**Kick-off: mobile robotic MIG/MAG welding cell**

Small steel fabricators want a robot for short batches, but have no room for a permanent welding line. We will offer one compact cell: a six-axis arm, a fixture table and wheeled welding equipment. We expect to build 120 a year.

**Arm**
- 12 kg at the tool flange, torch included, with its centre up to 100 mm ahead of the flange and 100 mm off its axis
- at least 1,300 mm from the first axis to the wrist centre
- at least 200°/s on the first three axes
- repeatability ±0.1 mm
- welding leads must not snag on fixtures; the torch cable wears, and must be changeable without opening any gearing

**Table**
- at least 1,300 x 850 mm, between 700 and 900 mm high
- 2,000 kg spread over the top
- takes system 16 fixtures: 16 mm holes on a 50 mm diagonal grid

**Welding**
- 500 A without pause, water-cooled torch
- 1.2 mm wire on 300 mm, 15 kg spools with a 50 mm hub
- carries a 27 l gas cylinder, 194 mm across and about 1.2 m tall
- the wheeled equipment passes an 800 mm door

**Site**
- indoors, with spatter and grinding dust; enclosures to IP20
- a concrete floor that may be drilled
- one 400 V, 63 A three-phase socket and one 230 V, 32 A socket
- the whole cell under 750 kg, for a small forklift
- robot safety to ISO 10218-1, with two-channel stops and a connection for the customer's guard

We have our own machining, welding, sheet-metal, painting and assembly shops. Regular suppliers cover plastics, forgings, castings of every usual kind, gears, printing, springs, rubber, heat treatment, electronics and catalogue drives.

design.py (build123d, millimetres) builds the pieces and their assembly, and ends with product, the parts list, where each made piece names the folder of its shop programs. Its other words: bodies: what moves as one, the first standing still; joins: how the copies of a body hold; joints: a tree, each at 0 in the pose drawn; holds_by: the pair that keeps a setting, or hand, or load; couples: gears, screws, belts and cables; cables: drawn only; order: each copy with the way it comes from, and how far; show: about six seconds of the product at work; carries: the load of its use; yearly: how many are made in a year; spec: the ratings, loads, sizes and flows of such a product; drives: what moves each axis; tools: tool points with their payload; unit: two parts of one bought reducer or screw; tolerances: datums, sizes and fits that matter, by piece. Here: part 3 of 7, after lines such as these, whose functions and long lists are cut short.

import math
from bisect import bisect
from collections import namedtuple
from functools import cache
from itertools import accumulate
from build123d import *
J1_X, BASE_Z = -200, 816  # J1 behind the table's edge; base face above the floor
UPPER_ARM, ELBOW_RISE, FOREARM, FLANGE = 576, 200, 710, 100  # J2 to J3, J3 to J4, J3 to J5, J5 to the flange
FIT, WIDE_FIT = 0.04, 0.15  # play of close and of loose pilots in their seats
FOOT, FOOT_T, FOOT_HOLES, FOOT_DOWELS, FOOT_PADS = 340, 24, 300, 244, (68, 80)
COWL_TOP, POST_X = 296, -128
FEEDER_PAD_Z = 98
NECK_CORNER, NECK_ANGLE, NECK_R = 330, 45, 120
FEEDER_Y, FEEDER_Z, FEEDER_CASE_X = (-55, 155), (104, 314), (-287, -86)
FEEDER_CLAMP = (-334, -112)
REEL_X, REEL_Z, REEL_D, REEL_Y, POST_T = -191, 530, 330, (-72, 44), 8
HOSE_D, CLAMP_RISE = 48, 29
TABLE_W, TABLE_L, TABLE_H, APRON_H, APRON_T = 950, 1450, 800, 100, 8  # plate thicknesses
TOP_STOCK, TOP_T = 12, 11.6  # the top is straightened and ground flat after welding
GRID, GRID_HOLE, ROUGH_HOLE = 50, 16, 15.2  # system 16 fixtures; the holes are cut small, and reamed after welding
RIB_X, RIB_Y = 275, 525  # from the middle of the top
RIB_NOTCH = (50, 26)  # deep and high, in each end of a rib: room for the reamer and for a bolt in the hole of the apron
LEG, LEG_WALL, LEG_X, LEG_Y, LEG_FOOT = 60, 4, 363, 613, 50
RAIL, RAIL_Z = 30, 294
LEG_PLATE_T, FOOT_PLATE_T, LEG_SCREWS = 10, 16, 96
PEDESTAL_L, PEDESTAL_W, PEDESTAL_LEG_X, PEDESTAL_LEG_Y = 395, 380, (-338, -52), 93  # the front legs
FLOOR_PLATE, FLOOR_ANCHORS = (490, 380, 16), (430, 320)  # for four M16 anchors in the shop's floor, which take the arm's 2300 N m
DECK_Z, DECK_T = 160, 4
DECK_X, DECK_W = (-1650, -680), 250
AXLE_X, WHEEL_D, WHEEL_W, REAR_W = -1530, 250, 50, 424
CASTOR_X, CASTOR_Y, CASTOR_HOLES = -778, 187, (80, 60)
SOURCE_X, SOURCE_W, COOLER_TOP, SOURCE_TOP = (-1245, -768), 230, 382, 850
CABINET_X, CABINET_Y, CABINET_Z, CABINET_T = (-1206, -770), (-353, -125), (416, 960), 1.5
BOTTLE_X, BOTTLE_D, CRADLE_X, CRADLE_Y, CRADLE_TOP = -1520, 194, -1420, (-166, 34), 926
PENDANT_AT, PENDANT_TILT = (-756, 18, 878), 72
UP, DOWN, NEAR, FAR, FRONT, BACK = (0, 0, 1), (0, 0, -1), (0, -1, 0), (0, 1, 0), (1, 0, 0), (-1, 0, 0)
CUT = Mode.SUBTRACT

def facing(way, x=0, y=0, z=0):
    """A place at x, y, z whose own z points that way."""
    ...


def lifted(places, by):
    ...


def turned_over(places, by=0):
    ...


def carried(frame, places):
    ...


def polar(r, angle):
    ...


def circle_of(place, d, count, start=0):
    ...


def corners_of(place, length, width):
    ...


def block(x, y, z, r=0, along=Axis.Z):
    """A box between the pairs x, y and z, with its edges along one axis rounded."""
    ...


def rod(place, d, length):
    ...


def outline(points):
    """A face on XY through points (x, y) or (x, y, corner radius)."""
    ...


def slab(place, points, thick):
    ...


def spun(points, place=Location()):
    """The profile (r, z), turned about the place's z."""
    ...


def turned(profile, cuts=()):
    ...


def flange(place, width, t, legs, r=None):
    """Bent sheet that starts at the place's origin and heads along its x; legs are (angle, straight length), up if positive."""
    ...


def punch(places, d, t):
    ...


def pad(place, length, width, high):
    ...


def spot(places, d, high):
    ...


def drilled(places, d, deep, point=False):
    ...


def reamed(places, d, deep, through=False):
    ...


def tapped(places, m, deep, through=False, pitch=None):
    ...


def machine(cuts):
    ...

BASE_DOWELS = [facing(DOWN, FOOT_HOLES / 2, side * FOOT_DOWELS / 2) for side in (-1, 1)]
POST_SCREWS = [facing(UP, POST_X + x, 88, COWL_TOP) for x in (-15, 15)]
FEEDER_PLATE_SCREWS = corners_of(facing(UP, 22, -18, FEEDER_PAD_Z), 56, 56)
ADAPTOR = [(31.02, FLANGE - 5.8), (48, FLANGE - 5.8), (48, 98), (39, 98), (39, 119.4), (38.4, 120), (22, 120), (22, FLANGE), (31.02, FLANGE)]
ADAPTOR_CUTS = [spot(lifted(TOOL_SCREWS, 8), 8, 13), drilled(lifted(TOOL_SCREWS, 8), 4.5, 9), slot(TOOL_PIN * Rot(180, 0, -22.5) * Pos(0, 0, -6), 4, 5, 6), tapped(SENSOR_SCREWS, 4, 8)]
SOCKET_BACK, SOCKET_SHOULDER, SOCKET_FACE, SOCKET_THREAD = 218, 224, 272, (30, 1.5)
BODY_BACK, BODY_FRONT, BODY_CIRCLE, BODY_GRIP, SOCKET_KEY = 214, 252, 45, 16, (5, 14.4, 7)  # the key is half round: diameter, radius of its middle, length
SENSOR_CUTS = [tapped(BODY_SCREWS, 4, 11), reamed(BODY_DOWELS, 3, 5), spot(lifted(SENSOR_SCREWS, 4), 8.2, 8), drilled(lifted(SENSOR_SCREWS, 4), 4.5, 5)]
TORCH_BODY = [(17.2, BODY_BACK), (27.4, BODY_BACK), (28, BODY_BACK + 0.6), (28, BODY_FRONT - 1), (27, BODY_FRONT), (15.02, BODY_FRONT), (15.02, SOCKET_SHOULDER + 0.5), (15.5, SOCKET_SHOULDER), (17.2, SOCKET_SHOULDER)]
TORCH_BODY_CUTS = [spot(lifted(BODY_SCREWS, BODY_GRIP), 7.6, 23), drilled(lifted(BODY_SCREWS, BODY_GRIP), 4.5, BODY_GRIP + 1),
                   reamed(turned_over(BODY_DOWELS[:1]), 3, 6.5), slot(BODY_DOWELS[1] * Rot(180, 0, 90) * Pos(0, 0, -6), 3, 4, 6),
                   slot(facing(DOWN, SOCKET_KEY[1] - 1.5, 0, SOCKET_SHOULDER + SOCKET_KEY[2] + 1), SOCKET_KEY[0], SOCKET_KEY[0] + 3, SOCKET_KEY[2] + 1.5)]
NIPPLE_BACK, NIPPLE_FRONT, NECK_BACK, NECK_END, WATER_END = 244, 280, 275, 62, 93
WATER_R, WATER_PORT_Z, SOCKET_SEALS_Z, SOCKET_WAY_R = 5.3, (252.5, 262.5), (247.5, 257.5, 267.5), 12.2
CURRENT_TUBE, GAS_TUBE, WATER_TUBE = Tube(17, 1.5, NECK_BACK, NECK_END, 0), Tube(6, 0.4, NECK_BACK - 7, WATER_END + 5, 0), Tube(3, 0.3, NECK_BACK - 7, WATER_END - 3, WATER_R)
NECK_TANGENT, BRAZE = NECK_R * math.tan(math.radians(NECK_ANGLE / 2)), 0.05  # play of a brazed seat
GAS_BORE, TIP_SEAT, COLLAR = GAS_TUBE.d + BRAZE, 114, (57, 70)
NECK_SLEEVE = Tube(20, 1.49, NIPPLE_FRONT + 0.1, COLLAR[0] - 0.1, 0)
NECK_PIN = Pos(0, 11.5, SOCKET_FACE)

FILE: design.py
NECK_NIPPLE = [(GAS_BORE / 2, NIPPLE_BACK), (8.3, NIPPLE_BACK), (8.98, NIPPLE_BACK + 1.5), (8.98, SOCKET_FACE), (14, SOCKET_FACE), (14, NIPPLE_FRONT - 0.5), (13.5, NIPPLE_FRONT), (GAS_BORE / 2, NIPPLE_FRONT)]
NIPPLE_BORES = [spot([Pos(0, 0, NECK_BACK)], CURRENT_TUBE.d + BRAZE, NIPPLE_FRONT - NECK_BACK + 1)]
NIPPLE_CUTS = [reamed(turned_over([NECK_PIN]), 2.5, 4.5), *(cut for side, z in zip((1, -1), WATER_PORT_Z) for cut in (
    drilled([Pos(side * WATER_R, 0, NECK_BACK)], WATER_TUBE.d + BRAZE, NECK_BACK - z + 1.5), drilled([facing((side, 0, 0), side * 9, 0, z)], 2.5, 9 - WATER_R)))]
NECK_NUT = [(18.7, BODY_FRONT + 0.5), (21, BODY_FRONT + 0.5), (21, 286), (18, 289), (10.8, 289), (10.8, NIPPLE_FRONT), (14.2, NIPPLE_FRONT), (14.2, 257.5), (15.2, 256.5), (18.7, 256.5)]
NECK_NUT_THREAD = tapped([facing(DOWN, z=256.5)], SOCKET_THREAD[0], 18, True, SOCKET_THREAD[1])
HOLDER_THREAD, INSULATOR_THREAD = (18, 1, 85, 72), (24, 1, 82, 72)  # diameter, pitch, from, to
TIP_HOLDER = [(GAS_BORE / 2, COLLAR[0]), (10, COLLAR[0]), (10, COLLAR[1]), (9, COLLAR[1]), (9, 84.2), (8.2, 85), (8.2, 96), (6.5, 97.5), (6.5, 108), (5.5, TIP_SEAT), (GAS_BORE / 2, TIP_SEAT)]
HOLDER_BORES = [spot([facing(DOWN, z=NECK_END)], CURRENT_TUBE.d + BRAZE, NECK_END - COLLAR[0] + 1), spot([facing(DOWN, z=WATER_END)], CURRENT_TUBE.d - 2 * CURRENT_TUBE.wall, WATER_END - NECK_END + 1)]
TIP_HOLDER_CUTS = [drilled([Rot(0, 0, a) * facing(FRONT, 6.5, 0, 101) for a in (0, 90)], 2.5, 13.5), tapped([Pos(0, 0, TIP_SEAT)], 8, 11, True)]
# The ceramic insulator is a spare like the contact tip. It leads the nozzle's heat to the cooled tip holder: with 1.4 W/K through both threads, 200 W warm the nozzle by 115 K
INSULATOR = [(10.1, COLLAR[0]), (12.5, COLLAR[0]), (13.5, 58), (13.5, 63), (12, 63), (12, 81), (11, 82), (11, 90), (8.45, 90), (8.45, 72.7), (9.1, 72), (9.1, COLLAR[1]), (10.1, COLLAR[1])]
INSULATOR_BORE = tapped([facing(DOWN, z=72)], HOLDER_THREAD[0], 18, True, HOLDER_THREAD[1])
NOZZLE = [(12.05, 63), (13.5, 63), (13.5, 92), (11, 117), (9.5, 118), (9.5, 136), (7.5, 136), (7.5, 117), (11.45, 92), (11.45, 72.6), (12.05, 72)]
NOZZLE_BORE = tapped([facing(DOWN, z=72)], INSULATOR_THREAD[0], 13, True, INSULATOR_THREAD[1])
TIP = Pos(NECK_CORNER, 0, 0) * Rot(0, NECK_ANGLE, 0) * facing(FRONT)


def make_torch_adaptor():
    return turned(ADAPTOR, ADAPTOR_CUTS)


def make_collision_sensor():
    with BuildPart() as sensor:
        add(spun([(39.03, 98), (48.5, 98, 1), (48.5, 106, 1), (46, 107), (45, 156, 1), (43, 157), (43, 160), (44.5, 161, 1), (43.5, 169, 3), (38, 172), (37, 204, 5), (27, 209), (27, BODY_BACK), (18, BODY_BACK), (18, 190), (22, 186), (22, 121), (39.03, 121)]))
        machine(SENSOR_CUTS)
        add([rod(Rot(0, 0, a) * facing(FRONT, 42, 0, z), 3.5, 6) for a, z in ((152, 128), (152, 138), (174, 138))], mode=CUT)  # lamps
    return sensor.part


def make_torch_body():
    return turned(TORCH_BODY, TORCH_BODY_CUTS)


def make_torch_socket():
    r, (d, out, length) = SOCKET_THREAD[0] / 2, SOCKET_KEY
    with BuildPart() as end:
        add(spun([(3, SOCKET_BACK), (17, SOCKET_BACK), (17, SOCKET_SHOULDER), (r, SOCKET_SHOULDER), (r, SOCKET_FACE), (9.5, SOCKET_FACE), (9.02, SOCKET_FACE - 0.5), (9.02, NIPPLE_BACK - 1), (3, NIPPLE_BACK - 1)]))
        add(rod(Pos(out, 0, SOCKET_SHOULDER), d - FIT, length))
        add([rod(Pos(0, 0, z - 1.05), 20.3, 2.1) for z in SOCKET_SEALS_Z] + [rod(NECK_PIN * Pos(0, 0, -4.5), 2.52, 5)], mode=CUT)
        for side, z in zip((1, -1), WATER_PORT_Z):
            add([rod(Pos(side * SOCKET_WAY_R, 0, SOCKET_BACK), 2.6, z + 1.5 - SOCKET_BACK), rod(facing((side, 0, 0), z=z), 2.5, SOCKET_WAY_R)], mode=CUT)
    return end.part


def neck_tube(tube):
    run, drop = polar(tube.end, -NECK_ANGLE)
    with BuildPart() as neck:
        with BuildLine(Plane.XZ.offset(-tube.y)) as path:
            FilletPolyline((tube.back, 0), (NECK_CORNER, 0), (NECK_CORNER + run, drop), radius=NECK_R)
        with BuildSketch(Plane(facing(FRONT, tube.back, tube.y))):
            Circle(tube.d / 2)
            Circle(tube.d / 2 - tube.wall, mode=CUT)
        sweep(path=path.line)
    return neck.part


def make_swan_neck():
    return neck_tube(CURRENT_TUBE)


def make_gas_tube():
    return neck_tube(GAS_TUBE)


def make_water_tube():
    return neck_tube(WATER_TUBE)


def make_neck_sleeve():
    return neck_tube(NECK_SLEEVE)


def make_neck_nipple():
    return turned(NECK_NIPPLE, NIPPLE_BORES + NIPPLE_CUTS)


def make_neck_nut():
    return turned(NECK_NUT, [NECK_NUT_THREAD])


def make_tip_holder():
    return turned(TIP_HOLDER, HOLDER_BORES + TIP_HOLDER_CUTS)


def make_nozzle_insulator():
    return turned(INSULATOR, [INSULATOR_BORE])


def make_gas_nozzle():
    return turned(NOZZLE, [NOZZLE_BORE])


def make_contact_tip():
    return turned([(r, TIP_SEAT + z) for r, z in ((0.7, -10), (4, -10), (4, 0), (5, 0), (5, 12), (3, 20), (0.7, 20))])


# ======================================================================================================================
# Wire feeder, about J3
# ======================================================================================================================
FEEDER_PLATE_T, FEEDER_T = FEEDER_Z[0] - FEEDER_PAD_Z, 1.5
FEEDER_MID_Y = sum(FEEDER_Y) / 2
FRAME_WALL, FRAME_LIP, FRAME_PANEL = 2.5, 17, 10
INSERT_D = 5.6
SILL_TOP = FEEDER_Z[0] + 46  # seam under the door
FRAME_PLACES = [Pos(x, FEEDER_MID_Y, FEEDER_Z[0]) * Rot(0, 0, a) for x, a in zip(FEEDER_CASE_X[::-1], (0, 180))]
FRONT_FRAME_SCREWS, REAR_FRAME_SCREWS = ([place * facing(DOWN, -9, side * 90) for side in (-1, 1)] for place in FRAME_PLACES)
FRONT_CASE_SCREWS, REAR_CASE_SCREWS = ([facing(UP, x, FEEDER_MID_Y + side * 30, FEEDER_Z[1]) for side in (-1, 1)] + [facing(NEAR, x, FEEDER_Y[0], z) for z in (FEEDER_Z[0] + 22, SILL_TOP + 22, FEEDER_Z[1] - 22)] + [facing(FAR, x, FEEDER_Y[1], FEEDER_Z[0] + 22)]
                                       for x in (FEEDER_CASE_X[1] - 9, FEEDER_CASE_X[0] + 9))
# The feed drive is live. It stands on an insulating block; its own screws are sunk in that, clear of the plate, and other screws hold the block
INSULATOR_AT, INSULATOR_SIZE, INSULATOR_WEB = Pos(-180, 30, FEEDER_Z[0]), (120, 120, 12), 4
DRIVE_Z = FEEDER_Z[0] + INSULATOR_SIZE[2]
DRIVE_HOLES, INSULATOR_HOLES = (corners_of(facing(DOWN), 90, width) for width in (50, 104))
FEED_DRIVE_SCREWS, INSULATOR_SCREWS = lifted(carried(INSULATOR_AT, DRIVE_HOLES), -INSULATOR_SIZE[2]), carried(INSULATOR_AT, INSULATOR_HOLES)
DRIVE_INSULATOR_CUTS = [spot(lifted(DRIVE_HOLES, INSULATOR_WEB - INSULATOR_SIZE[2]), 13, INSULATOR_SIZE[2] - INSULATOR_WEB), drilled(DRIVE_HOLES + INSULATOR_HOLES, 6.6, INSULATOR_SIZE[2] + 0.2)]
GAS_VALVE_SCREWS = [facing(DOWN, -255, y, FEEDER_Z[0]) for y in (108, 128)]
FEEDER_CLAMP_AT = Pos(*FEEDER_CLAMP, FEEDER_Z[0])
CLAMP_HOLES = [facing(DOWN, x) for x in (-21, 21)]
FEEDER_PANEL_X = FEEDER_CASE_X[1] + FRAME_PANEL
FEEDER_INLETS = {"wire": (0, ELBOW_RISE, 14), "current": (15, 142, 26), "control": (80, 170, 12), "gas": (118, 136, 12), "flow": (-28, 160, 12), "return": (-28, 178, 12)}  # y, z, hole
FEEDER_SOCKET = facing(FRONT, FEEDER_PANEL_X, 96, 222)  # spare, for a torch with a feed motor of its own
GUARD_HOLE, GUARD_L = 38, 115

def make_feeder_plate():
    x, y = FEEDER_CLAMP
    with BuildPart() as plate:
        add(slab(Pos(0, 0, FEEDER_PAD_Z), [(66, -60, 8), (66, 30, 8), (-30, 158, 20), (-312, 158, 8), (-312, -10, 20), (x - 34, -50, 20), (x - 34, y - 36, 6), (x + 34, y - 36, 6), (x + 34, -60, 46)], FEEDER_PLATE_T))
        punch(lifted(FEEDER_PLATE_SCREWS, FEEDER_PLATE_T), 9, FEEDER_PLATE_T)
        punch(lifted(FRONT_FRAME_SCREWS + REAR_FRAME_SCREWS + GAS_VALVE_SCREWS, FEEDER_PLATE_T), 4.8, FEEDER_PLATE_T)
        punch(lifted(INSULATOR_SCREWS + carried(FEEDER_CLAMP_AT, CLAMP_HOLES), FEEDER_PLATE_T), 6.6, FEEDER_PLATE_T)
        punch(FRAME_PLACES, 8, FEEDER_PLATE_T)  # room for the frames' gate marks
    return plate.part


def make_feeder_cover():
    (y0, y1), (z0, z1), t = FEEDER_Y, FEEDER_Z, FEEDER_T
    with BuildPart() as cover:
        add(block(FEEDER_CASE_X, (y0, y1 - 2 * t), (z1 - t, z1)))
        add(flange(Pos(sum(FEEDER_CASE_X) / 2, y1 - 2 * t, z1 - t) * Rot(0, 0, 90), FEEDER_CASE_X[1] - FEEDER_CASE_X[0], t, [(-90, z1 - z0 - 2 * t)]))
        punch(FRONT_CASE_SCREWS + REAR_CASE_SCREWS, 4.8, t)
    return cover.part


def make_frame_insert():
    r = INSERT_D / 2 + 0.03
    return turned([(2, -2.4), (r - 0.3, -2.4), (r, -2), (r, 0), (4, 0), (4, 2), (2, 2)])


def feeder_side(z, holes, d):
    with BuildPart() as side:
        add(block(FEEDER_CASE_X, (FEEDER_Y[0], FEEDER_Y[0] + FEEDER_T), z))
        punch(FRONT_CASE_SCREWS + REAR_CASE_SCREWS, 4.8, FEEDER_T)
        punch([facing(NEAR, sum(FEEDER_CASE_X) / 2 + u, FEEDER_Y[0], FEEDER_Z[0] + v) for u, v in holes], d, FEEDER_T)
    return side.part


def make_feeder_door():
    return feeder_side((SILL_TOP + 0.5, FEEDER_Z[1] - FEEDER_T - 0.3), [(0, 96)], 11)


def make_feeder_sill():
    return feeder_side((FEEDER_Z[0], SILL_TOP - 0.5), [(u, 30) for u in (-21, 0, 21)], 9)


def make_drive_insulator(cuts=DRIVE_INSULATOR_CUTS):
    return plain_plate(*INSULATOR_SIZE, cuts)


def feeder_frame(place, depth, brow):
    """An end frame, drawn along its x: the bezel stands out from the case, with a bowed brow; the lip reaches into it."""
    w, h, t, wall = (FEEDER_Y[1] - FEEDER_Y[0]) / 2, FEEDER_Z[1] - FEEDER_Z[0], FEEDER_T + 0.05, FRAME_WALL
    drawn = lambda points, x0, x1, draft: Solid.extrude_taper(Plane(facing(FRONT, x0)) * outline(points), (x1 - x0, 0, 0), draft) if x1 > x0 else drawn(points, -x0, -x1, draft).mirror(Plane.YZ)
    oblong = lambda half, z0, z1, r: [(-half, z0, r), (half, z0, r), (half, z1, r), (-half, z1, r)]
    recess = lambda grow: drawn(oblong(w - 15 + grow, 13 - grow, h - 20 + grow, 6 + grow), FRAME_PANEL - grow, brow + 9, -1)
    side = [(-30, -1), (depth, -1), (depth, h - 25), (brow + 6, h - 22), (brow + 6, h - 16), (depth - 14, h + 12), (-30, h + 12)]
    nose = slab(facing(NEAR, y=w + 1), side, 2 * w + 2) & slab(Pos(0, 0, -1), [(-30, -w - 1), (depth + 1, -w - 1), (brow + 4, 0, 240), (depth + 1, w + 1), (-30, w + 1)], h + 13)
    crowned = lambda half, z0, z1, r: [(-half, z0), (half, z0), (half, z1, r), (0, z1 + 9, 500), (-half, z1, r)]
    tongue = drawn(oblong(44, h - t - wall, h - t + 0.1, 1), -FRAME_LIP - 1, brow, -0.6)  # the lip along the top
    room = (drawn(crowned(w - t - wall, wall, h + 1.5 - wall, 2), -FRAME_LIP, brow, 0.6) & nose.moved(Pos(-wall - 1, 0, 0))) - [recess(wall), tongue]
    with BuildPart() as frame:
        add((drawn(crowned(w, 0, h + 1, 3), 0, brow + 6, 0.6) & nose).moved(place))
        add(drawn(oblong(w - t, 0, h - t, 2), 0, -FRAME_LIP, 0.6).moved(place))
        add([room.moved(place), recess(0).moved(place)], mode=CUT)
    return frame.part


@cache
def front_frame_blank():
    return feeder_frame(FRAME_PLACES[0], 36, 54)


@cache
def rear_frame_blank():
    return feeder_frame(FRAME_PLACES[1], 18, 46)


def frame_cuts(floor, case):
    return [drilled(floor, 4.5, FRAME_WALL + 1), drilled(lifted(case, -FEEDER_T), INSERT_D, FRAME_WALL + 1)]


FRONT_FRAME_HOLES = [drilled([facing(FRONT, FEEDER_PANEL_X, 0, ELBOW_RISE)], GUARD_HOLE, FRAME_WALL), drilled([FEEDER_SOCKET], 23, FRAME_WALL), drilled(corners_of(FEEDER_SOCKET, 26, 26), 3.4, FRAME_WALL)]
REAR_FRAME_HOLES = [drilled([facing(BACK, FEEDER_CASE_X[0] - FRAME_PANEL, y, z)], d, FRAME_WALL) for y, z, d in FEEDER_INLETS.values()]
FRONT_FRAME_CUTS, REAR_FRAME_CUTS = frame_cuts(FRONT_FRAME_SCREWS, FRONT_CASE_SCREWS), frame_cuts(REAR_FRAME_SCREWS, REAR_CASE_SCREWS)


def make_feeder_front_frame(cuts=FRONT_FRAME_CUTS):
    with BuildPart() as frame:
        add(front_frame_blank())
        machine([*FRONT_FRAME_HOLES, *cuts])
    return frame.part


def make_feeder_rear_frame(cuts=REAR_FRAME_CUTS):
    with BuildPart() as frame:
        add(rear_frame_blank())
        machine([*REAR_FRAME_HOLES, *cuts])
    return frame.part


# The torch cable's plug passes the bores of the arm and the guard, which stays on the feeder. One screw behind the door clamps its pin; hoses and sensor are plugged there too
PLUG_PIN, PLUG_SHANK = (16, 14), (30, -36, 40)  # pin: diameter, length; shank: diameter, and its ends from the feeder's panel
PLUG_SEAT = facing(FRONT, FEEDER_PANEL_X + PLUG_SHANK[1], 0, ELBOW_RISE)
PLUG_CLAMP, SENSOR_SOCKET = facing(NEAR, PLUG_SEAT.position.X - 8, -20, ELBOW_RISE), facing(NEAR, -124, 8, 234)
FEED_DRIVE_CUTS = [tapped(FEED_DRIVE_SCREWS, 6, 9.5), drilled([PLUG_SEAT], PLUG_PIN[0] + FIT, PLUG_PIN[1] + 2), tapped([PLUG_CLAMP], 8, 14, True), tapped([SENSOR_SOCKET], 8, 8, pitch=1)]


def make_feed_drive():
    z = DRIVE_Z
    with BuildPart() as drive:
        add([block((-235, -125), (-4, 64), (z, z + 12)), block((-245, -112), (8, 22), (z + 12, 250), 8, Axis.Y), block((-134, -112), (-14, 10), (184, 216)), block((-245, -232), (-10, 10), (190, 210))])
        add(block((-130, -112), (PLUG_CLAMP.position.Y, 0), (ELBOW_RISE - 9, ELBOW_RISE + 9)))
        add([rod(facing(NEAR, x, 9, ELBOW_RISE + side * 18.6), 37, 18) for x in (-205, -162) for side in (-1, 1)])  # feed and pressure rolls
        add([rod(facing(FAR, -183, 21, 170), 72, 36), rod(facing(FAR, -183, 56, 170), 62, 84)])  # gear motor
        machine(FEED_DRIVE_CUTS)
    return drive.part


GAS_VALVE_CUTS = [tapped(GAS_VALVE_SCREWS, 4, 8)]


def make_gas_valve():
    with BuildPart() as valve:
        add([block((-270, -240), (100, 136), (FEEDER_Z[0], 150), 3), rod(Pos(-255, 118, 150), 26, 34)])
        machine(GAS_VALVE_CUTS)
    return valve.part


def make_torch_plug():
    (pin, length), (shank, back, front) = PLUG_PIN, PLUG_SHANK
    return turned([(3, back - length), (pin / 2 - 1, back - length), (pin / 2, back - length + 1), (pin / 2, back), (shank / 2 - 1, back), (shank / 2, back + 2), (shank / 2, front), (3, front)])


def make_cable_guard():
    bore, neck = PLUG_SHANK[0] / 2 + 0.5, GUARD_HOLE / 2
    return turned([(bore, -FRAME_WALL - 3), (neck, -FRAME_WALL - 3), (neck + 2, -FRAME_WALL), (neck, -FRAME_WALL), (neck, 0), (29, 0), (29, 30, 8), (23, GUARD_L), (bore + 2, GUARD_L), (bore, GUARD_L - 6)])


def make_sensor_plug():
    return turned([(0, -6), (4, -6), (4, 0), (5, 0), (5, 20), (3, 28), (0, 28)])


SOCKET_CUTS = [tapped(corners_of(Pos(0, 0, -FRAME_WALL), 26, 26), 3, 5, True)]


def make_control_socket():
    with BuildPart() as socket:
        add([block((-17, 17), (-17, 17), (-5 - FRAME_WALL, -FRAME_WALL), 3), rod(Pos(0, 0, -20), 22, 21)])
        add(rod(Pos(0, 0, -8), 18, 10), mode=CUT)
        machine(SOCKET_CUTS)
    return socket.part


# ======================================================================================================================
# Wire reel and hose brackets
# ======================================================================================================================
REEL = facing(NEAR, REEL_X, REEL_Y[1], REEL_Z)
REEL_W, REEL_WALL, REEL_SPLIT = REEL_Y[1] - REEL_Y[0], 3, 96
REEL_PAD = 1.5  # rubber washer behind the case, as squeezed
AXLE_TOP = REEL_W - REEL_WALL
GUIDE_X, GUIDE_Z, POST_BEND = -312, 720, 2 * POST_T
SPOOL_W, BRAKE_WASHER, BRAKE_SPRING = 103, (50.2, 90, 1.5), (51, 61, 0.5)  # bore, outside, thickness; 60 N on both washers brake the spool with 1.5 N m
SPOOL_Z = REEL_WALL + BRAKE_WASHER[2]
SPRING_Z = SPOOL_Z + SPOOL_W + BRAKE_WASHER[2]
# The wire leaves on a tangent at the middle of the winding, through a funnel, and enters its conduit at 18 degrees at most
WIRE_OUTLET, FUNNEL_D, FUNNEL_L, FITTING_M = facing(FAR, 124, 174, SPOOL_Z + SPOOL_W / 2), 48, 46, 16
REEL_AXLE = [(0, -REEL_PAD), (12.3, -REEL_PAD), (12.3, REEL_WALL), (24.5, REEL_WALL), (25, REEL_WALL + 0.5), (25, AXLE_TOP - 1), (24, AXLE_TOP), (0, AXLE_TOP)]  # takes a D300 spool
REEL_AXLE_CUTS = [tapped([facing(DOWN, z=-REEL_PAD)], 12, 24), tapped([Pos(0, 0, AXLE_TOP)], 8, 18)]


def make_reel_post():
    t, y, z = POST_T, REEL_Y[1] + REEL_PAD, COWL_TOP + POST_T + POST_BEND
    web = facing(NEAR, y=y + t)
    with BuildPart() as post:
        add(slab(web, [(POST_X - 30, z), (POST_X + 30, z), (POST_X + 30, z + 30), (-146, REEL_Z + 12, 40), (GUIDE_X + 33, GUIDE_Z - 26), (GUIDE_X + 33, GUIDE_Z), (GUIDE_X - 33, GUIDE_Z), (GUIDE_X - 33, GUIDE_Z - 26), (-236, REEL_Z - 12, 40), (POST_X - 30, z + 60, 40)], t))
        add(flange(web * Pos(POST_X, z) * Rot(0, 0, -90), 60, t, [(-90, 50)], POST_BEND))
        add(flange(web * Pos(GUIDE_X, GUIDE_Z) * Rot(0, 0, 90), 66, t, [(90, 97)], POST_BEND))
        punch(lifted(POST_SCREWS, t), 11, t)
        punch(lifted([REEL], -REEL_PAD), 13, t)
        add(block((GUIDE_X - 11, GUIDE_X + 11), (y - 102, y - 32), (GUIDE_Z, GUIDE_Z + 30), 5), mode=CUT)  # slot for the wire conduit
        with BuildSketch(Plane(web * Pos(GUIDE_X + 4, GUIDE_Z - 26))):
            Circle(4)
            SlotArc(Edge.make_circle(18, start_angle=-110, end_angle=20), 7)
        extrude(amount=t, mode=CUT)
    return post.part


REEL_DRAFT = 3
OUTLET_RIM = REEL_D / 2 - (REEL_SPLIT - WIRE_OUTLET.position.Z) * math.tan(math.radians(REEL_DRAFT))
FUNNEL_SCREWS = [Rot(0, 0, a) * Pos(OUTLET_RIM, 0, WIRE_OUTLET.position.Z) * Rot(0, 90 + REEL_DRAFT, 0) for a in (14, 62)]
FITTING_NUT, SADDLE_GAP = WIRE_OUTLET * facing(DOWN, z=-5), 0.25  # the nut slides into a pocket; the saddle allows for the formed wall, which comes out that much thicker
REEL_CASE_CUTS = [drilled([facing(DOWN)], 25, REEL_WALL + 1), drilled(FUNNEL_SCREWS, 4.5, REEL_WALL + 1)]
REEL_WINDOW = drilled([WIRE_OUTLET * Pos(0, 0, 4 - FUNNEL_L)], FUNNEL_D, 76)
REEL_LID_CUTS = [drilled([Pos(0, 0, REEL_W)], 9, REEL_WALL + 1)]


def dish(deep, corner, less, past=0):
    """The profile of a drafted dish with its floor on z = 0, or of what lies less inside it; past: how far it runs on beyond the rim."""
    slope = math.tan(math.radians(REEL_DRAFT))
    rim = REEL_D / 2 - less
    return [(0, less), (rim - (deep - less) * slope, less, corner - less), (rim + past * slope, deep + past), (0, deep + past)]


REEL_CASE, REEL_LID = (Location(), REEL_SPLIT, 10), (facing(DOWN, z=REEL_W), REEL_W - REEL_SPLIT - 1, 12)  # floor, depth, corner


def reel_shell(place, deep, corner, cuts):
    with BuildPart() as shell:
        add(spun(dish(deep, corner, 0), place))
        add(spun(dish(deep, corner, REEL_WALL, 1), place), mode=CUT)
        machine(cuts)
    return shell.part


def make_reel_case():
    return reel_shell(*REEL_CASE, [*REEL_CASE_CUTS, REEL_WINDOW])


def make_reel_lid():
    return reel_shell(*REEL_LID, REEL_LID_CUTS)


def make_reel_axle():
    return turned(REEL_AXLE, REEL_AXLE_CUTS)


def make_wire_spool():
    return turned([(25.25, 0), (150, 0), (150, 4), (138, 4), (138, SPOOL_W - 4), (150, SPOOL_W - 4), (150, SPOOL_W), (25.25, SPOOL_W)])


def make_brake_spring():
    """Three waves, squeezed from a free height of 6.5; the crests are drawn 0.2 into the lid that presses them."""
    bore, d, t = BRAKE_SPRING
    rise = (AXLE_TOP + 0.2 - SPRING_Z - t) / 2
    wave = lambda r, start: Edge.make_spline([Vector(*polar(r, a), rise * (1 + math.cos(math.radians(3 * a)))) for a in range(start, start + 181, 5)])
    with BuildPart() as spring:
        add([Solid.extrude(Face.make_surface_from_curves(wave(bore / 2, start), wave(d / 2, start)), (0, 0, t)) for start in (30, 210)])
    return spring.part


def make_reel_outlet():
    (_, deep, corner), z, r, t = REEL_CASE, WIRE_OUTLET.position.Z, FUNNEL_D / 2, REEL_WALL
    bore, flat = FITTING_M / 2 + 0.2, NUT_FLATS[FITTING_M] / 2 + 0.2
    with BuildPart() as outlet:
        add(spun(dish(deep, corner, -t)) & slab(Pos(0, 0, z - 30), [(0, 0), polar(300, 10), polar(300, 66)], 60))  # saddle
        add(spun([(0, 0), (16, 0), (16, -20), (r + t, 2 - FUNNEL_L), (r + t, -122), (0, -122)], WIRE_OUTLET))
        add([spun(dish(deep, corner, -SADDLE_GAP)), spun([(0, 1), (bore, 1), (bore, -14.5), (6.5, -14.5), (6.5, -16), (r, -FUNNEL_L), (r, -118), (0, -118)], WIRE_OUTLET)], mode=CUT)
        add(slab(FITTING_NUT, [(20, flat), (-flat * math.tan(math.radians(30)), flat), (-flat / math.cos(math.radians(30)), 0), (-flat * math.tan(math.radians(30)), -flat), (20, -flat)], 5.3), mode=CUT)
        punch(lifted(FUNNEL_SCREWS, t + 0.5), 4.5, t + 1)
    return outlet.part


BRACKET_T, BRACKET_CLAMP = 3, Pos(-80, 0, 30)


def make_hose_bracket():
    t = BRACKET_T
    with BuildPart() as bracket:
        add(slab(Location(), [(-38, -35), (11, -35, 6), (11, 35, 6), (-38, 35)], t))
        add(flange(Pos(-38, 0, 0) * Rot(0, 0, 180), 70, t, [(90, 18), (-90, 64)]))
        punch([Pos(0, y, t) for y in (-24, 24)] + turned_over(carried(BRACKET_CLAMP, CLAMP_HOLES)), 6.6, t)
        punch([Pos(-16, 0, t), *(facing(FRONT, -38 - t, y, 5 * t) for y in (-24, 0, 24))], 4.5, t)  # for cable ties
    return bracket.part


CLAMP_CUTS = [tapped(CLAMP_HOLES, 6, 10)]


def make_hose_clamp():
    h = CLAMP_RISE
    with BuildPart() as clamp:
        add(slab(facing(NEAR, y=31), [(-h, 0), (h, 0), (h, 2 * h, 20), (-h, 2 * h, 8)], 62))
        add(block((-h - 8, -h + 8), (-26, 26), (2 * h - 11, 2 * h - 5), 2, Axis.Y))  # latch
        add(rod(facing(NEAR, 0, 40, h), HOSE_D + 0.6, 80), mode=CUT)
        add([block((14, 40), (y - 2, y + 2), (2 * h - 8, 2 * h + 1)) for y in (-20, 0, 20)], mode=CUT)  # hinge
        machine(CLAMP_CUTS)
    return clamp.part


# ======================================================================================================================
# Table, about the middle of its top at floor level, and pedestal
# ======================================================================================================================
TABLE = Pos(TABLE_W / 2, 0, 0)
APRON_Z, WEB_H = TABLE_H - APRON_H, APRON_H - TOP_T
LEG_TOP, LEG_BOTTOM = APRON_Z - LEG_PLATE_T, LEG_FOOT + FOOT_PLATE_T
CELL = TABLE_W / 2 - APRON_T - RIB_X - APRON_T / 2  # side of a corner cell
CELL_X, CELL_Y = TABLE_W / 2 - APRON_T - CELL / 2, TABLE_L / 2 - APRON_T - CELL / 2


def grid_line(length, between):
    count = length // GRID - between
    return [(k - (count - 1) / 2) * GRID for k in range(count)]


TOP_HOLES = [(x, y) for between in (0, 1) for x in grid_line(TABLE_W, between) for y in grid_line(TABLE_L, between) if abs(x) != RIB_X and abs(y) != RIB_Y]


def apron_holes(length):
    """Three rows, measured from the apron's lower edge."""
    return [(x, row * GRID / 2) for row in (1, 2, 3) for x in grid_line(length, row == 2)]


def perforated(x, y, t, holes, d):
    with BuildPart() as plate:
        add(block(x, y, (0, t)))
        add([rod(Pos(u, v, -1), d, t + 2) for u, v in holes], mode=CUT, clean=False)
    return plate.part


def fixture_holes(holes, t):
    return [reamed([Pos(u, v, t) for u, v in holes], GRID_HOLE, t + 2, True)]


def make_table_top(t=TOP_T, d=GRID_HOLE):
    return perforated((-TABLE_W / 2, TABLE_W / 2), (-TABLE_L / 2, TABLE_L / 2), t, TOP_HOLES, d)


def make_long_apron(d=GRID_HOLE):
    return perforated((-TABLE_L / 2, TABLE_L / 2), (0, WEB_H), APRON_T, apron_holes(TABLE_L), d)


def make_short_apron(d=GRID_HOLE):
    return perforated((APRON_T - TABLE_W / 2, TABLE_W / 2 - APRON_T), (0, WEB_H), APRON_T, apron_holes(TABLE_W), d)


def table_rib(length, crossing, slot_from):
    with BuildPart() as rib:
        with BuildSketch():
            Rectangle(length - 2 * APRON_T, WEB_H, align=(Align.CENTER, Align.MIN))
            with Locations((-crossing, slot_from), (crossing, slot_from)):
                Rectangle(APRON_T + 1, WEB_H + 1, mode=CUT)  # half lap
            with Locations((APRON_T - length / 2, GRID), (length / 2 - APRON_T, GRID)):
                RectangleRounded(2 * RIB_NOTCH[0], RIB_NOTCH[1], 6, mode=CUT)
        extrude(amount=APRON_T)
    return rib.part


def make_long_rib():
    return table_rib(TABLE_L, RIB_Y, WEB_H)


def make_cross_rib():
    return table_rib(TABLE_W, RIB_X, 0)


def plain_plate(length, width, t, cuts=(), r=0, holes=(), d=0):
    with BuildPart() as plate:
        add(block((-length / 2, length / 2), (-width / 2, width / 2), (0, t), r))
        if holes:
            punch(holes, d, t)
        machine(cuts)
    return plate.part


CORNER_PLATE_CUTS = [tapped(corners_of(Pos(LEG_X - CELL_X, LEG_Y - CELL_Y, LEG_PLATE_T), LEG_SCREWS, LEG_SCREWS), 10, LEG_PLATE_T, True)]
FOOT_PLATE_CUTS = [tapped([Pos(0, 0, FOOT_PLATE_T)], 16, FOOT_PLATE_T, True)]
PEDESTAL_T, PEDESTAL_TOP_T = BASE_Z - TABLE_H, 18  # the seats for the four feet of the base are milled into the top after welding
PEDESTAL_J1 = Pos(J1_X + PEDESTAL_L / 2, 0, PEDESTAL_T)
PEDESTAL_HOLE = 160  # it drains the base, and takes the clamps of the mill
BASE_COVER = (190, 160, 2)  # the sheet that closes this hole to fingers: side, spread of its screws, thickness
BASE_COVER_SCREWS = corners_of(facing(DOWN), BASE_COVER[1], BASE_COVER[1])
PEDESTAL_SEATS = [pad(p, FOOT_PADS[0] + 8, FOOT_PADS[1] + 8, PEDESTAL_TOP_T - PEDESTAL_T) for p in corners_of(PEDESTAL_J1, FOOT - FOOT_PADS[0], FOOT - FOOT_PADS[1])]
PEDESTAL_CUTS = [tapped(corners_of(PEDESTAL_J1, FOOT_HOLES, FOOT_HOLES), 16, PEDESTAL_T, True), reamed(carried(PEDESTAL_J1, turned_over(BASE_DOWELS)), 12, 10), tapped(BASE_COVER_SCREWS, 5, 10)]
TIE_SPREAD = 4 * GRID
TIE_DOWELS = [Pos(side * 2.5 * GRID, 0, PEDESTAL_T) for side in (-1, 1)]  # in two holes of the apron, they locate the table to the arm
PEDESTAL_END_CUTS = [tapped(corners_of(Pos(0, 0, PEDESTAL_T), TIE_SPREAD, GRID), 12, PEDESTAL_T, True), reamed(TIE_DOWELS, GRID_HOLE, PEDESTAL_T + 2, True)]


def make_corner_plate(cuts=CORNER_PLATE_CUTS):
    return plain_plate(CELL, CELL, LEG_PLATE_T, cuts)


def make_leg_plate():
    return plain_plate(LEG_SCREWS + 34, LEG_SCREWS + 34, LEG_PLATE_T, r=8, holes=corners_of(Pos(0, 0, LEG_PLATE_T), LEG_SCREWS, LEG_SCREWS), d=12)


def make_foot_plate(cuts=FOOT_PLATE_CUTS):
    return plain_plate(LEG, LEG, FOOT_PLATE_T, cuts, 4)


def make_pedestal_plate(cuts=(*PEDESTAL_SEATS, *PEDESTAL_CUTS)):
    return plain_plate(PEDESTAL_L, PEDESTAL_W, PEDESTAL_TOP_T, cuts, holes=[Pos(0, 0, PEDESTAL_TOP_T)], d=PEDESTAL_HOLE)


def make_base_cover():
    side, spread, t = BASE_COVER
    return plain_plate(side, side, t, [drilled(circle_of(Pos(0, 0, t), 120, 6), 8, t + 1)], 8, corners_of(Pos(0, 0, t), spread, spread), 5.5)


def make_floor_plate():
    return plain_plate(*FLOOR_PLATE, r=20, holes=corners_of(Pos(0, 0, FLOOR_PLATE[2]), *FLOOR_ANCHORS), d=18)


def make_pedestal_end(cuts=PEDESTAL_END_CUTS):
    return plain_plate(PEDESTAL_W - 2 * APRON_T, APRON_H, PEDESTAL_T, cuts)


def make_pedestal_side():
    return plain_plate(PEDESTAL_L, APRON_H, APRON_T)


# side, wall and length of the square tubes
TUBES = {"table_leg": (LEG, LEG_WALL, LEG_TOP - LEG_BOTTOM), "pedestal_leg": (LEG, LEG_WALL, TABLE_H - FLOOR_PLATE[2]), "long_rail": (RAIL, 2, 2 * LEG_Y - LEG), "short_rail": (RAIL, 2, 2 * LEG_X - LEG)}


TUBE_CORNER = 1.25  # outer radius, in walls


def square_tube(side, wall, length):
    with BuildPart() as tube:
        with BuildSketch():
            RectangleRounded(side, side, wall * TUBE_CORNER)
            RectangleRounded(side - 2 * wall, side - 2 * wall, wall * (TUBE_CORNER - 1), mode=CUT)
        extrude(amount=length)
    return tube.part


def make_table_leg():
    return square_tube(*TUBES["table_leg"])


def make_pedestal_leg():
    return square_tube(*TUBES["pedestal_leg"])


def make_long_rail():
    return square_tube(*TUBES["long_rail"])


def make_short_rail():
    return square_tube(*TUBES["short_rail"])


def make_levelling_foot():
    return turned([(0, 0), (32, 0, 3), (32, 22, 5), (14, 28), (14, 34), (8, 34), (8, 100), (0, 100)])


# ======================================================================================================================
# Cart, in the cell's frame
# ======================================================================================================================
DECK_UNDER = DECK_Z - DECK_T
DECK_HALF = [(DECK_X[1], 128), (CASTOR_X + 52, 234), (CASTOR_X - 55, 234), (CASTOR_X - 55, DECK_W / 2), (-1335, DECK_W / 2), (-1410, REAR_W / 2 - 2 * DECK_T), (DECK_X[0], REAR_W / 2 - 2 * DECK_T)]
DECK_RIMS = {0: 18, 1: 18, 3: 14, 4: 14, 5: 50}  # edge of the deck, and how far its rim hangs down
CASTORS = [Pos(CASTOR_X, side * CASTOR_Y, DECK_UNDER) for side in (-1, 1)]
CASTOR_BOLTS = [p for c in CASTORS for p in corners_of(c * Pos(0, 0, DECK_T), *CASTOR_HOLES)]
COOLER_SCREWS = corners_of(facing(DOWN, sum(SOURCE_X) / 2, 0, DECK_Z), 380, 170)
AXLE = facing(FAR, AXLE_X, 0, WHEEL_D / 2)
AXLE_D, AXLE_L = 20, REAR_W + 2 * (WHEEL_W + 14)
CASTOR_WHEEL = facing(FAR, -36, 0, 62.5 - DECK_UNDER)


def make_cart_deck():
    t = DECK_T
    with BuildPart() as deck:
        add(slab(Pos(0, 0, DECK_UNDER), DECK_HALF + [(x, -y) for x, y in DECK_HALF[::-1]], t))
        add(flange(Pos(DECK_X[1], 0, DECK_UNDER), 2 * DECK_HALF[0][1] - 6, t, [(-90, DECK_RIMS[0])]))
        for side in (-1, 1):
            for k, drop in DECK_RIMS.items():
                a, b = (Vector(x, side * y, DECK_UNDER) for x, y in DECK_HALF[k:k + 2])
                out = (b - a).normalized().cross(Vector(0, 0, side))
                add(flange(Plane((a + b) / 2, x_dir=out, z_dir=UP).location, (b - a).length - (36 if k == 3 else 22 if k == 4 else 6), t, [(-90, drop)]))
        punch(CASTOR_BOLTS + turned_over(COOLER_SCREWS), 9, t)
        add(rod(AXLE * Pos(0, 0, -AXLE_L / 2), AXLE_D + 0.05, AXLE_L), mode=CUT)
    return deck.part


def make_cart_axle():
    with BuildPart() as axle:
        Cylinder(AXLE_D / 2, AXLE_L)
    return axle.part


def make_cart_wheel():
    R, h = WHEEL_D / 2, WHEEL_W / 2
    with BuildPart() as wheel:
        add(spun([(AXLE_D / 2 + 0.15, -h - 2), (20, -h - 2), (22, -4), (78, -4), (82, -h + 4), (90, -h + 4), (92, -h), (R, -h, 17), (R, h, 17), (92, h), (90, h - 4), (82, h - 4), (78, 4), (22, 4), (20, h + 2), (AXLE_D / 2 + 0.15, h + 2)]))
        with PolarLocations(51, 10):
            Box(66, 6, WHEEL_W - 14)  # spokes
    return wheel.part


def make_axle_cap():
    return turned([(AXLE_D / 2 - 0.045, 0), (16, 0), (16, 4), (12, 12, 2), (0, 12), (0, 9.5), (AXLE_D / 2 - 0.045, 9.5)])


def make_castor_plate():
    with BuildPart() as plate:
        add([block((-50, 50), (-42.5, 42.5), (-3, 0), 8), rod(Pos(0, 0, -12), 62, 9), rod(Pos(0, 0, -18), 16, 6), rod(Pos(0, 0, -21), 26, 3)])
        punch(corners_of(Location(), *CASTOR_HOLES), 9, 3)
    return plate.part


def make_castor_fork():
    x, _, z = CASTOR_WHEEL.position
    with BuildPart() as fork:
        add(rod(Pos(0, 0, -17.8), 60, 5.6))
        add([slab(facing(NEAR, y=y), [(-17, -17), (x - 24, z, 12), (x + 6, z - 16, 12), (17, -17)], 3) for y in (-20, 23)])
        add(rod(CASTOR_WHEEL * Pos(0, 0, -26), 12, 52))
        add(block((x - 84, -20), (-24, 24), (-56, -50), 2) - block((x - 54, 0), (-21, 21), (-57, -49)))  # pedal of the brake, released; pressed down, it meets the tread
        add(rod(Pos(0, 0, -30), 16.2, 30), mode=CUT)
    return fork.part


def make_castor_wheel():
    return turned([(6.1, -19.7), (14, -19.7), (16, -8), (44, -8), (46, -17), (62.5, -17, 9), (62.5, 17, 9), (46, 17), (44, 8), (16, 8), (14, 19.7), (6.1, 19.7)])


CRADLE_T, STRAP_Z, STRAP_SLOTS = 3, (300, 700), (-112, 14)  # the straps
HANDLE_D, HANDLE_WALL, HANDLE_R = 25, 2, 50
HANDLE_PATH = [(CRADLE_X - 24, 660), (CRADLE_X - 24, 790), (CRADLE_X - 96, 862), (CRADLE_X - 96, 934)]
HANDLE_Y = CRADLE_Y[0] - 2 * CRADLE_T - HANDLE_D / 2


def make_bottle_cradle():
    t, (y0, y1), web = CRADLE_T, CRADLE_Y, facing(FRONT, CRADLE_X - CRADLE_T)
    with BuildPart() as cradle:
        add(slab(web, [(y0, DECK_Z), (y1, DECK_Z), (y1, CRADLE_TOP), (y1 - 70, CRADLE_TOP + 6), (y0, CRADLE_TOP - 14)], t))
        add(flange(web * Pos(y1, (DECK_Z + CRADLE_TOP) / 2), CRADLE_TOP - DECK_Z, t, [(90, 38)]))
        add(flange(web * Pos(y0, (DECK_Z + 800) / 2) * Rot(0, 0, 180), 800 - DECK_Z, t, [(-90, 38)]))
        add([block((CRADLE_X - 9, CRADLE_X + 1), (y - 3, y + 3), (z - 30, z + 30), 2.5, Axis.X) for y in STRAP_SLOTS for z in (*STRAP_Z, 862)], mode=CUT)
    return cradle.part


def make_cart_handle():
    with BuildPart() as handle:
        with BuildLine(Plane.XZ.offset(-HANDLE_Y)) as path:
            FilletPolyline(*HANDLE_PATH, radius=HANDLE_R)
        with BuildSketch(Plane((HANDLE_PATH[0][0], HANDLE_Y, HANDLE_PATH[0][1]))):
            Circle(HANDLE_D / 2)
            Circle(HANDLE_D / 2 - HANDLE_WALL, mode=CUT)
        sweep(path=path.line)
    return handle.part


def make_handle_plug():
    r = HANDLE_D / 2
    return turned([(0, -12), (r - HANDLE_WALL + 0.045, -12), (r - HANDLE_WALL + 0.045, 0), (r, 0), (r, 6, 5), (0, 6)])


BOTTLE = Pos(BOTTLE_X, 0, DECK_Z)
BOTTLE_H = 1175
REGULATOR = BOTTLE * Pos(0, 0, BOTTLE_H + 18) * Rot(0, 0, 235)
FLOWMETER_X = 68


def make_gas_bottle():
    R = BOTTLE_D / 2
    return turned([(0, 0), (R, 0, 12), (R, BOTTLE_H - 72, 62), (50, BOTTLE_H - 52), (48, BOTTLE_H - 40, 6), (34, BOTTLE_H - 32, 6), (32, BOTTLE_H, 8), (12.5, BOTTLE_H), (12.5, BOTTLE_H - 26), (0, BOTTLE_H - 26)])


def make_bottle_valve():
    with BuildPart() as valve:
        add(spun([(0, -40), (12.5, -40), (12.5, -18), (14, -18), (14, 12), (7, 14), (7, 34), (22, 36), (22, 44, 3), (0, 44)]))
        add([rod(facing(FRONT), 22, 30), rod(facing(BACK), 14, 24)])
    return valve.part


GAUGE = facing(FAR, 44, 33, -10)


def make_regulator():
    x = FLOWMETER_X
    with BuildPart() as regulator:
        add([rod(facing(FRONT, 18), 30, 16), rod(facing(FRONT, 30), 14, x - 30), rod(facing(FAR, 44, 0, -3), 10, 25), rod(GAUGE * Pos(0, 0, -10), 50, 10)])
        add([rod(Pos(x, 0, -30), 12, 34), rod(facing(FRONT, x, 0, -24), 10, 32), rod(Pos(x + 32, 0, -62), 16, 72)])
        add(rod(facing(FRONT, 17), 22, 13), mode=CUT)
    return regulator.part


def make_gauge_dial():
    return turned([(0, 0), (22, 0), (22, 1.5), (0, 1.5)])


def make_flowmeter_body():
    with BuildPart() as meter:
        add(rod(Pos(0, 0, -44), 30, 58))
        add([rod(facing(BACK), 14, 20), rod(Pos(0, 0, -30), 12, 34), rod(facing(FRONT, 0, 0, -24), 10, 20)], mode=CUT)
    return meter.part


def make_flow_tube():
    return turned([(0, 14), (11, 14), (11, 120, 6), (0, 120)])


def make_bottle_strap():
    def loop(grow):
        R, x = BOTTLE_D / 2 + grow, CRADLE_X - BOTTLE_X
        (y0, y1), ends = STRAP_SLOTS, []
        for y, turn in ((y0 - grow, -1), (y1 + grow, 1)):
            ends.append(polar(R, math.degrees(math.atan2(y, x - 3.5) + turn * math.acos(min(R / math.hypot(x - 3.5, y), 1)))))
        corners = [ends[1], (x - 3.5, y1 + grow), (x + grow, y1 + grow), (x + grow, y0 - grow), (x - 3.5, y0 - grow), ends[0]]
        return Wire([*(Edge.make_line(a, b) for a, b in zip(corners, corners[1:])), Edge.make_three_point_arc(ends[0], (-R, 0), ends[1])])

    with BuildPart() as strap:
        extrude(Face(loop(1), [loop(0)]), 20, both=True)
    return strap.part


# ---- Welding source on its cooler
SOURCE_Y = (-SOURCE_W / 2, SOURCE_W / 2)
STACK_SCREWS = [facing(way, x, y, COOLER_TOP - 12) for x in (-1200, -1080) for way, y in zip((NEAR, FAR), SOURCE_Y)]
HANGER_SCREWS = corners_of(facing(NEAR, sum(CABINET_X) / 2, SOURCE_Y[0], 640), 350, 350)
HOLDER_SCREWS = [facing(UP, -880, PENDANT_AT[1] + y, SOURCE_TOP) for y in (-30, 30)]
COOLER_CUTS = [tapped(COOLER_SCREWS, 8, 16), tapped(STACK_SCREWS, 6, 12)]
SOURCE_CUTS = [tapped(HANGER_SCREWS, 8, 16), tapped(HOLDER_SCREWS, 6, 12)]
SOURCE_LEAD, SOURCE_PLUG = facing(BACK, SOURCE_X[0] - 77, 74, 610), facing(FAR, -1450, 430, 54)  # the fixed mains lead leaves beside the cradle
GRILLES = {"cooler": (DECK_Z + 16, 282), "source": (COOLER_TOP + 14, 545)}


def bow(z, depth, half, x=SOURCE_X[1]):
    """The bowed front in plan, from z up to z's end."""
    return slab(Pos(0, 0, z[0]), [(x, -half), (x + depth - 30, -half, 4), (x + depth - 14, 22 - half, 30), (x + depth, 0, 260), (x + depth - 14, half - 22, 30), (x + depth - 30, half, 4), (x, half)], z[1] - z[0])


def window(z, x):
    return block((x, SOURCE_X[1] + 99), (SOURCE_Y[0] + 26, SOURCE_Y[1] - 26), z)


def make_cooler_case():
    with BuildPart() as case:
        add(block(SOURCE_X, SOURCE_Y, (DECK_Z, COOLER_TOP), 3, Axis.X))
        machine(COOLER_CUTS)
    return case.part


def make_source_case():
    with BuildPart() as case:
        add(block(SOURCE_X, SOURCE_Y, (COOLER_TOP, SOURCE_TOP), 3, Axis.X))
        add([block((-1220, -1060), sorted((side * SOURCE_Y[1], side * (SOURCE_Y[1] + 3))), (COOLER_TOP - 24, COOLER_TOP + 14)) for side in (-1, 1)])  # stacking lugs
        punch(lifted(STACK_SCREWS, 3), 6.6, 3)
        machine(SOURCE_CUTS)
    return case.part


def make_cooler_bezel():
    with BuildPart() as bezel:
        add(bow((DECK_Z, COOLER_TOP - 1), 74, SOURCE_W / 2))
        add(window((GRILLES["cooler"][0], COOLER_TOP - 26), SOURCE_X[1] + 20), mode=CUT)
    return bezel.part

def make_source_bezel():
    x = SOURCE_X[1]
    with BuildPart() as bezel:
        add(bow((COOLER_TOP + 1, SOURCE_TOP + 14), 74, SOURCE_W / 2))
        add(slab(facing(NEAR, y=200), [(x, 0), (x + 99, 0), (x + 99, 660), (x + 70, 690, 60), (x + 56, SOURCE_TOP - 6, 34), (x, SOURCE_TOP + 14)], 400), mode=Mode.INTERSECT)
        cheeks = [slab(facing(FRONT, x + 41), [(side * 92, 570), (side * 92, 654), (side * 61, 654)], 60) for side in (-1, 1)]  # they shield the terminals
        add([window(GRILLES["source"], x + 20), window((562, 652), x + 20) - cheeks, window((680, 806), x + 20)], mode=CUT)
    return bezel.part


def grille(z):
    with BuildPart() as louvres:
        add(bow(z, 70, SOURCE_W / 2 - 4) & window(z, SOURCE_X[1] + 20))
        add([block((SOURCE_X[1] + 40, SOURCE_X[1] + 99), (-82, 82), (at, at + 8)) for at in range(z[0] + 24, z[1] - 24, 14)], mode=CUT)
        add([rod(facing(FRONT, SOURCE_X[1] + 44, y, at), 11, 30) for y in (-78, 78) for at in (z[0] + 11, z[1] - 11)], mode=CUT)  # screw wells
    return louvres.part


def make_cooler_grille():
    return grille(GRILLES["cooler"])


def make_source_grille():
    return grille(GRILLES["source"])


def front_panel(z, thick, knobs):
    x = SOURCE_X[1] + 20
    with BuildPart() as panel:
        add(block((x, x + thick), (SOURCE_Y[0] + 26, SOURCE_Y[1] - 26), z))
        add([rod(facing(FRONT, x + thick, y, z[0] + up), d, 12) for y, up, d in knobs])
    return panel.part


def make_cooler_panel():
    return front_panel((GRILLES["cooler"][1], COOLER_TOP - 26), 12, [(-14, 46, 30)])


def make_source_panel():
    return front_panel((680, 806), 8, [(20, 26, 26), (-46, 26, 26)])


def make_terminal_panel():
    return front_panel((562, 652), 20, [(-44, 58, 30), (44, 58, 30)])


def rear_bezel(z, ribs):
    x = SOURCE_X[0]
    with BuildPart() as bezel:
        add(block((x - 48, x), SOURCE_Y, z, 14, None))
        add(slab(facing(FRONT, x - 50), [(-120, 0), (120, 0), (120, SOURCE_TOP), (0, SOURCE_TOP + 24, 500), (-120, SOURCE_TOP)], 52), mode=Mode.INTERSECT)
        add(block((x - 12, x), (SOURCE_Y[0] + 6, SOURCE_Y[1] - 6), (z[0] + 6, min(z[1] - 6, SOURCE_TOP))))
        add([block((x - 16, x + 1), (y - 4, y + 4), (SOURCE_TOP + 1, z[1] + 1)) for y in ribs] or [block((x - 50, x - 40), (-80, 80), (z[0] + 30, z[1] - 30))], mode=CUT)
    return bezel.part


def make_cooler_rear():
    return rear_bezel((DECK_Z, COOLER_TOP - 1), ())


def make_source_rear():
    with BuildPart() as rear:
        add(rear_bezel((COOLER_TOP + 1, SOURCE_TOP + 22), range(-90, 91, 18)))
        add([rod(SOURCE_LEAD * Pos(0, 0, -30), 42, 30), rod(facing(BACK, SOURCE_X[0] - 47, -40, 780), 48, 22)])  # the gland of the source's mains lead, and its switch
    return rear.part


def make_source_plug():
    R = SOURCE_PLUG.position.Z
    with BuildPart() as plug:
        add(spun([(0, 0), (22, 0), (24, 40), (42, 70), (42, 140), (R, 140, 3), (R, 164, 3), (35, 164), (35, 230), (31, 230), (31, 166), (0, 166)]))
        add([rod(p, d, 56) for p, d in zip(circle_of(Pos(0, 0, 165), 36.5, 4), (10, 8, 8, 8))])  # pins, IEC 60309
    return plug.part


# ---- Pendant: x across, y up its face
PENDANT = Pos(*PENDANT_AT) * Rot(0, PENDANT_TILT - 90, 0) * facing(FRONT)
PENDANT_T, HOLDER_T, STUD_AT = 26, 3, (34, 110)
PENDANT_BOOT, BOOT_L = facing(DOWN, -84, 44, -PENDANT_T), 36
PENDANT_FACE = [(-96, 5, 18), (98, 5, 18), (110, 120, 150), (108, 227, 20), (62, 227, 14), (38, 186, 14), (-112, 186, 22)]
PENDANT_SCREEN = [(-78, 34), (66, 34), (66, 160), (-66, 160), (-84, 132)]


def make_pendant_shell():
    with BuildPart() as shell:
        add(slab(Pos(0, 0, -PENDANT_T), [(-102, 0, 22), (103, 0, 22), (115, 120, 150), (113, 232, 24), (-20, 234, 160), (-119, 196, 24)], PENDANT_T))
        fillet(shell.faces().sort_by(Axis.Z)[0].edges(), 9)
        add([slab(Pos(0, 0, -3), PENDANT_FACE, 4), slab(Pos(0, 0, -40), [(-78, 197, 2), (26, 197, 6), (38, 222, 6), (-22, 220, 60)], 50)], mode=CUT)
        add([spun([(0, 0), (4, 0), (4, HOLDER_T + 0.6), (8, HOLDER_T + 0.6), (8, 6), (0, 6)], facing(DOWN, side * STUD_AT[0], STUD_AT[1], -PENDANT_T)) for side in (-1, 1)])  # hanging studs
    return shell.part


def make_pendant_face():
    with BuildPart() as face:
        add(slab(Pos(0, 0, -3), PENDANT_FACE, 4))
        add(slab(Pos(0, 0, -1), PENDANT_SCREEN, 3), mode=CUT)
    return face.part


def make_pendant_boot():
    return turned([(0, 0), (11, 0), (11, 10), (8.5, BOOT_L), (0, BOOT_L)])


def make_pendant_screen():
    with BuildPart() as screen:
        add(slab(Pos(0, 0, -1), PENDANT_SCREEN, 1.5))
    return screen.part


def make_stop_button():
    return turned([(0, 0), (9, 0), (9, 8), (15, 10), (15, 20, 6), (0, 20)])
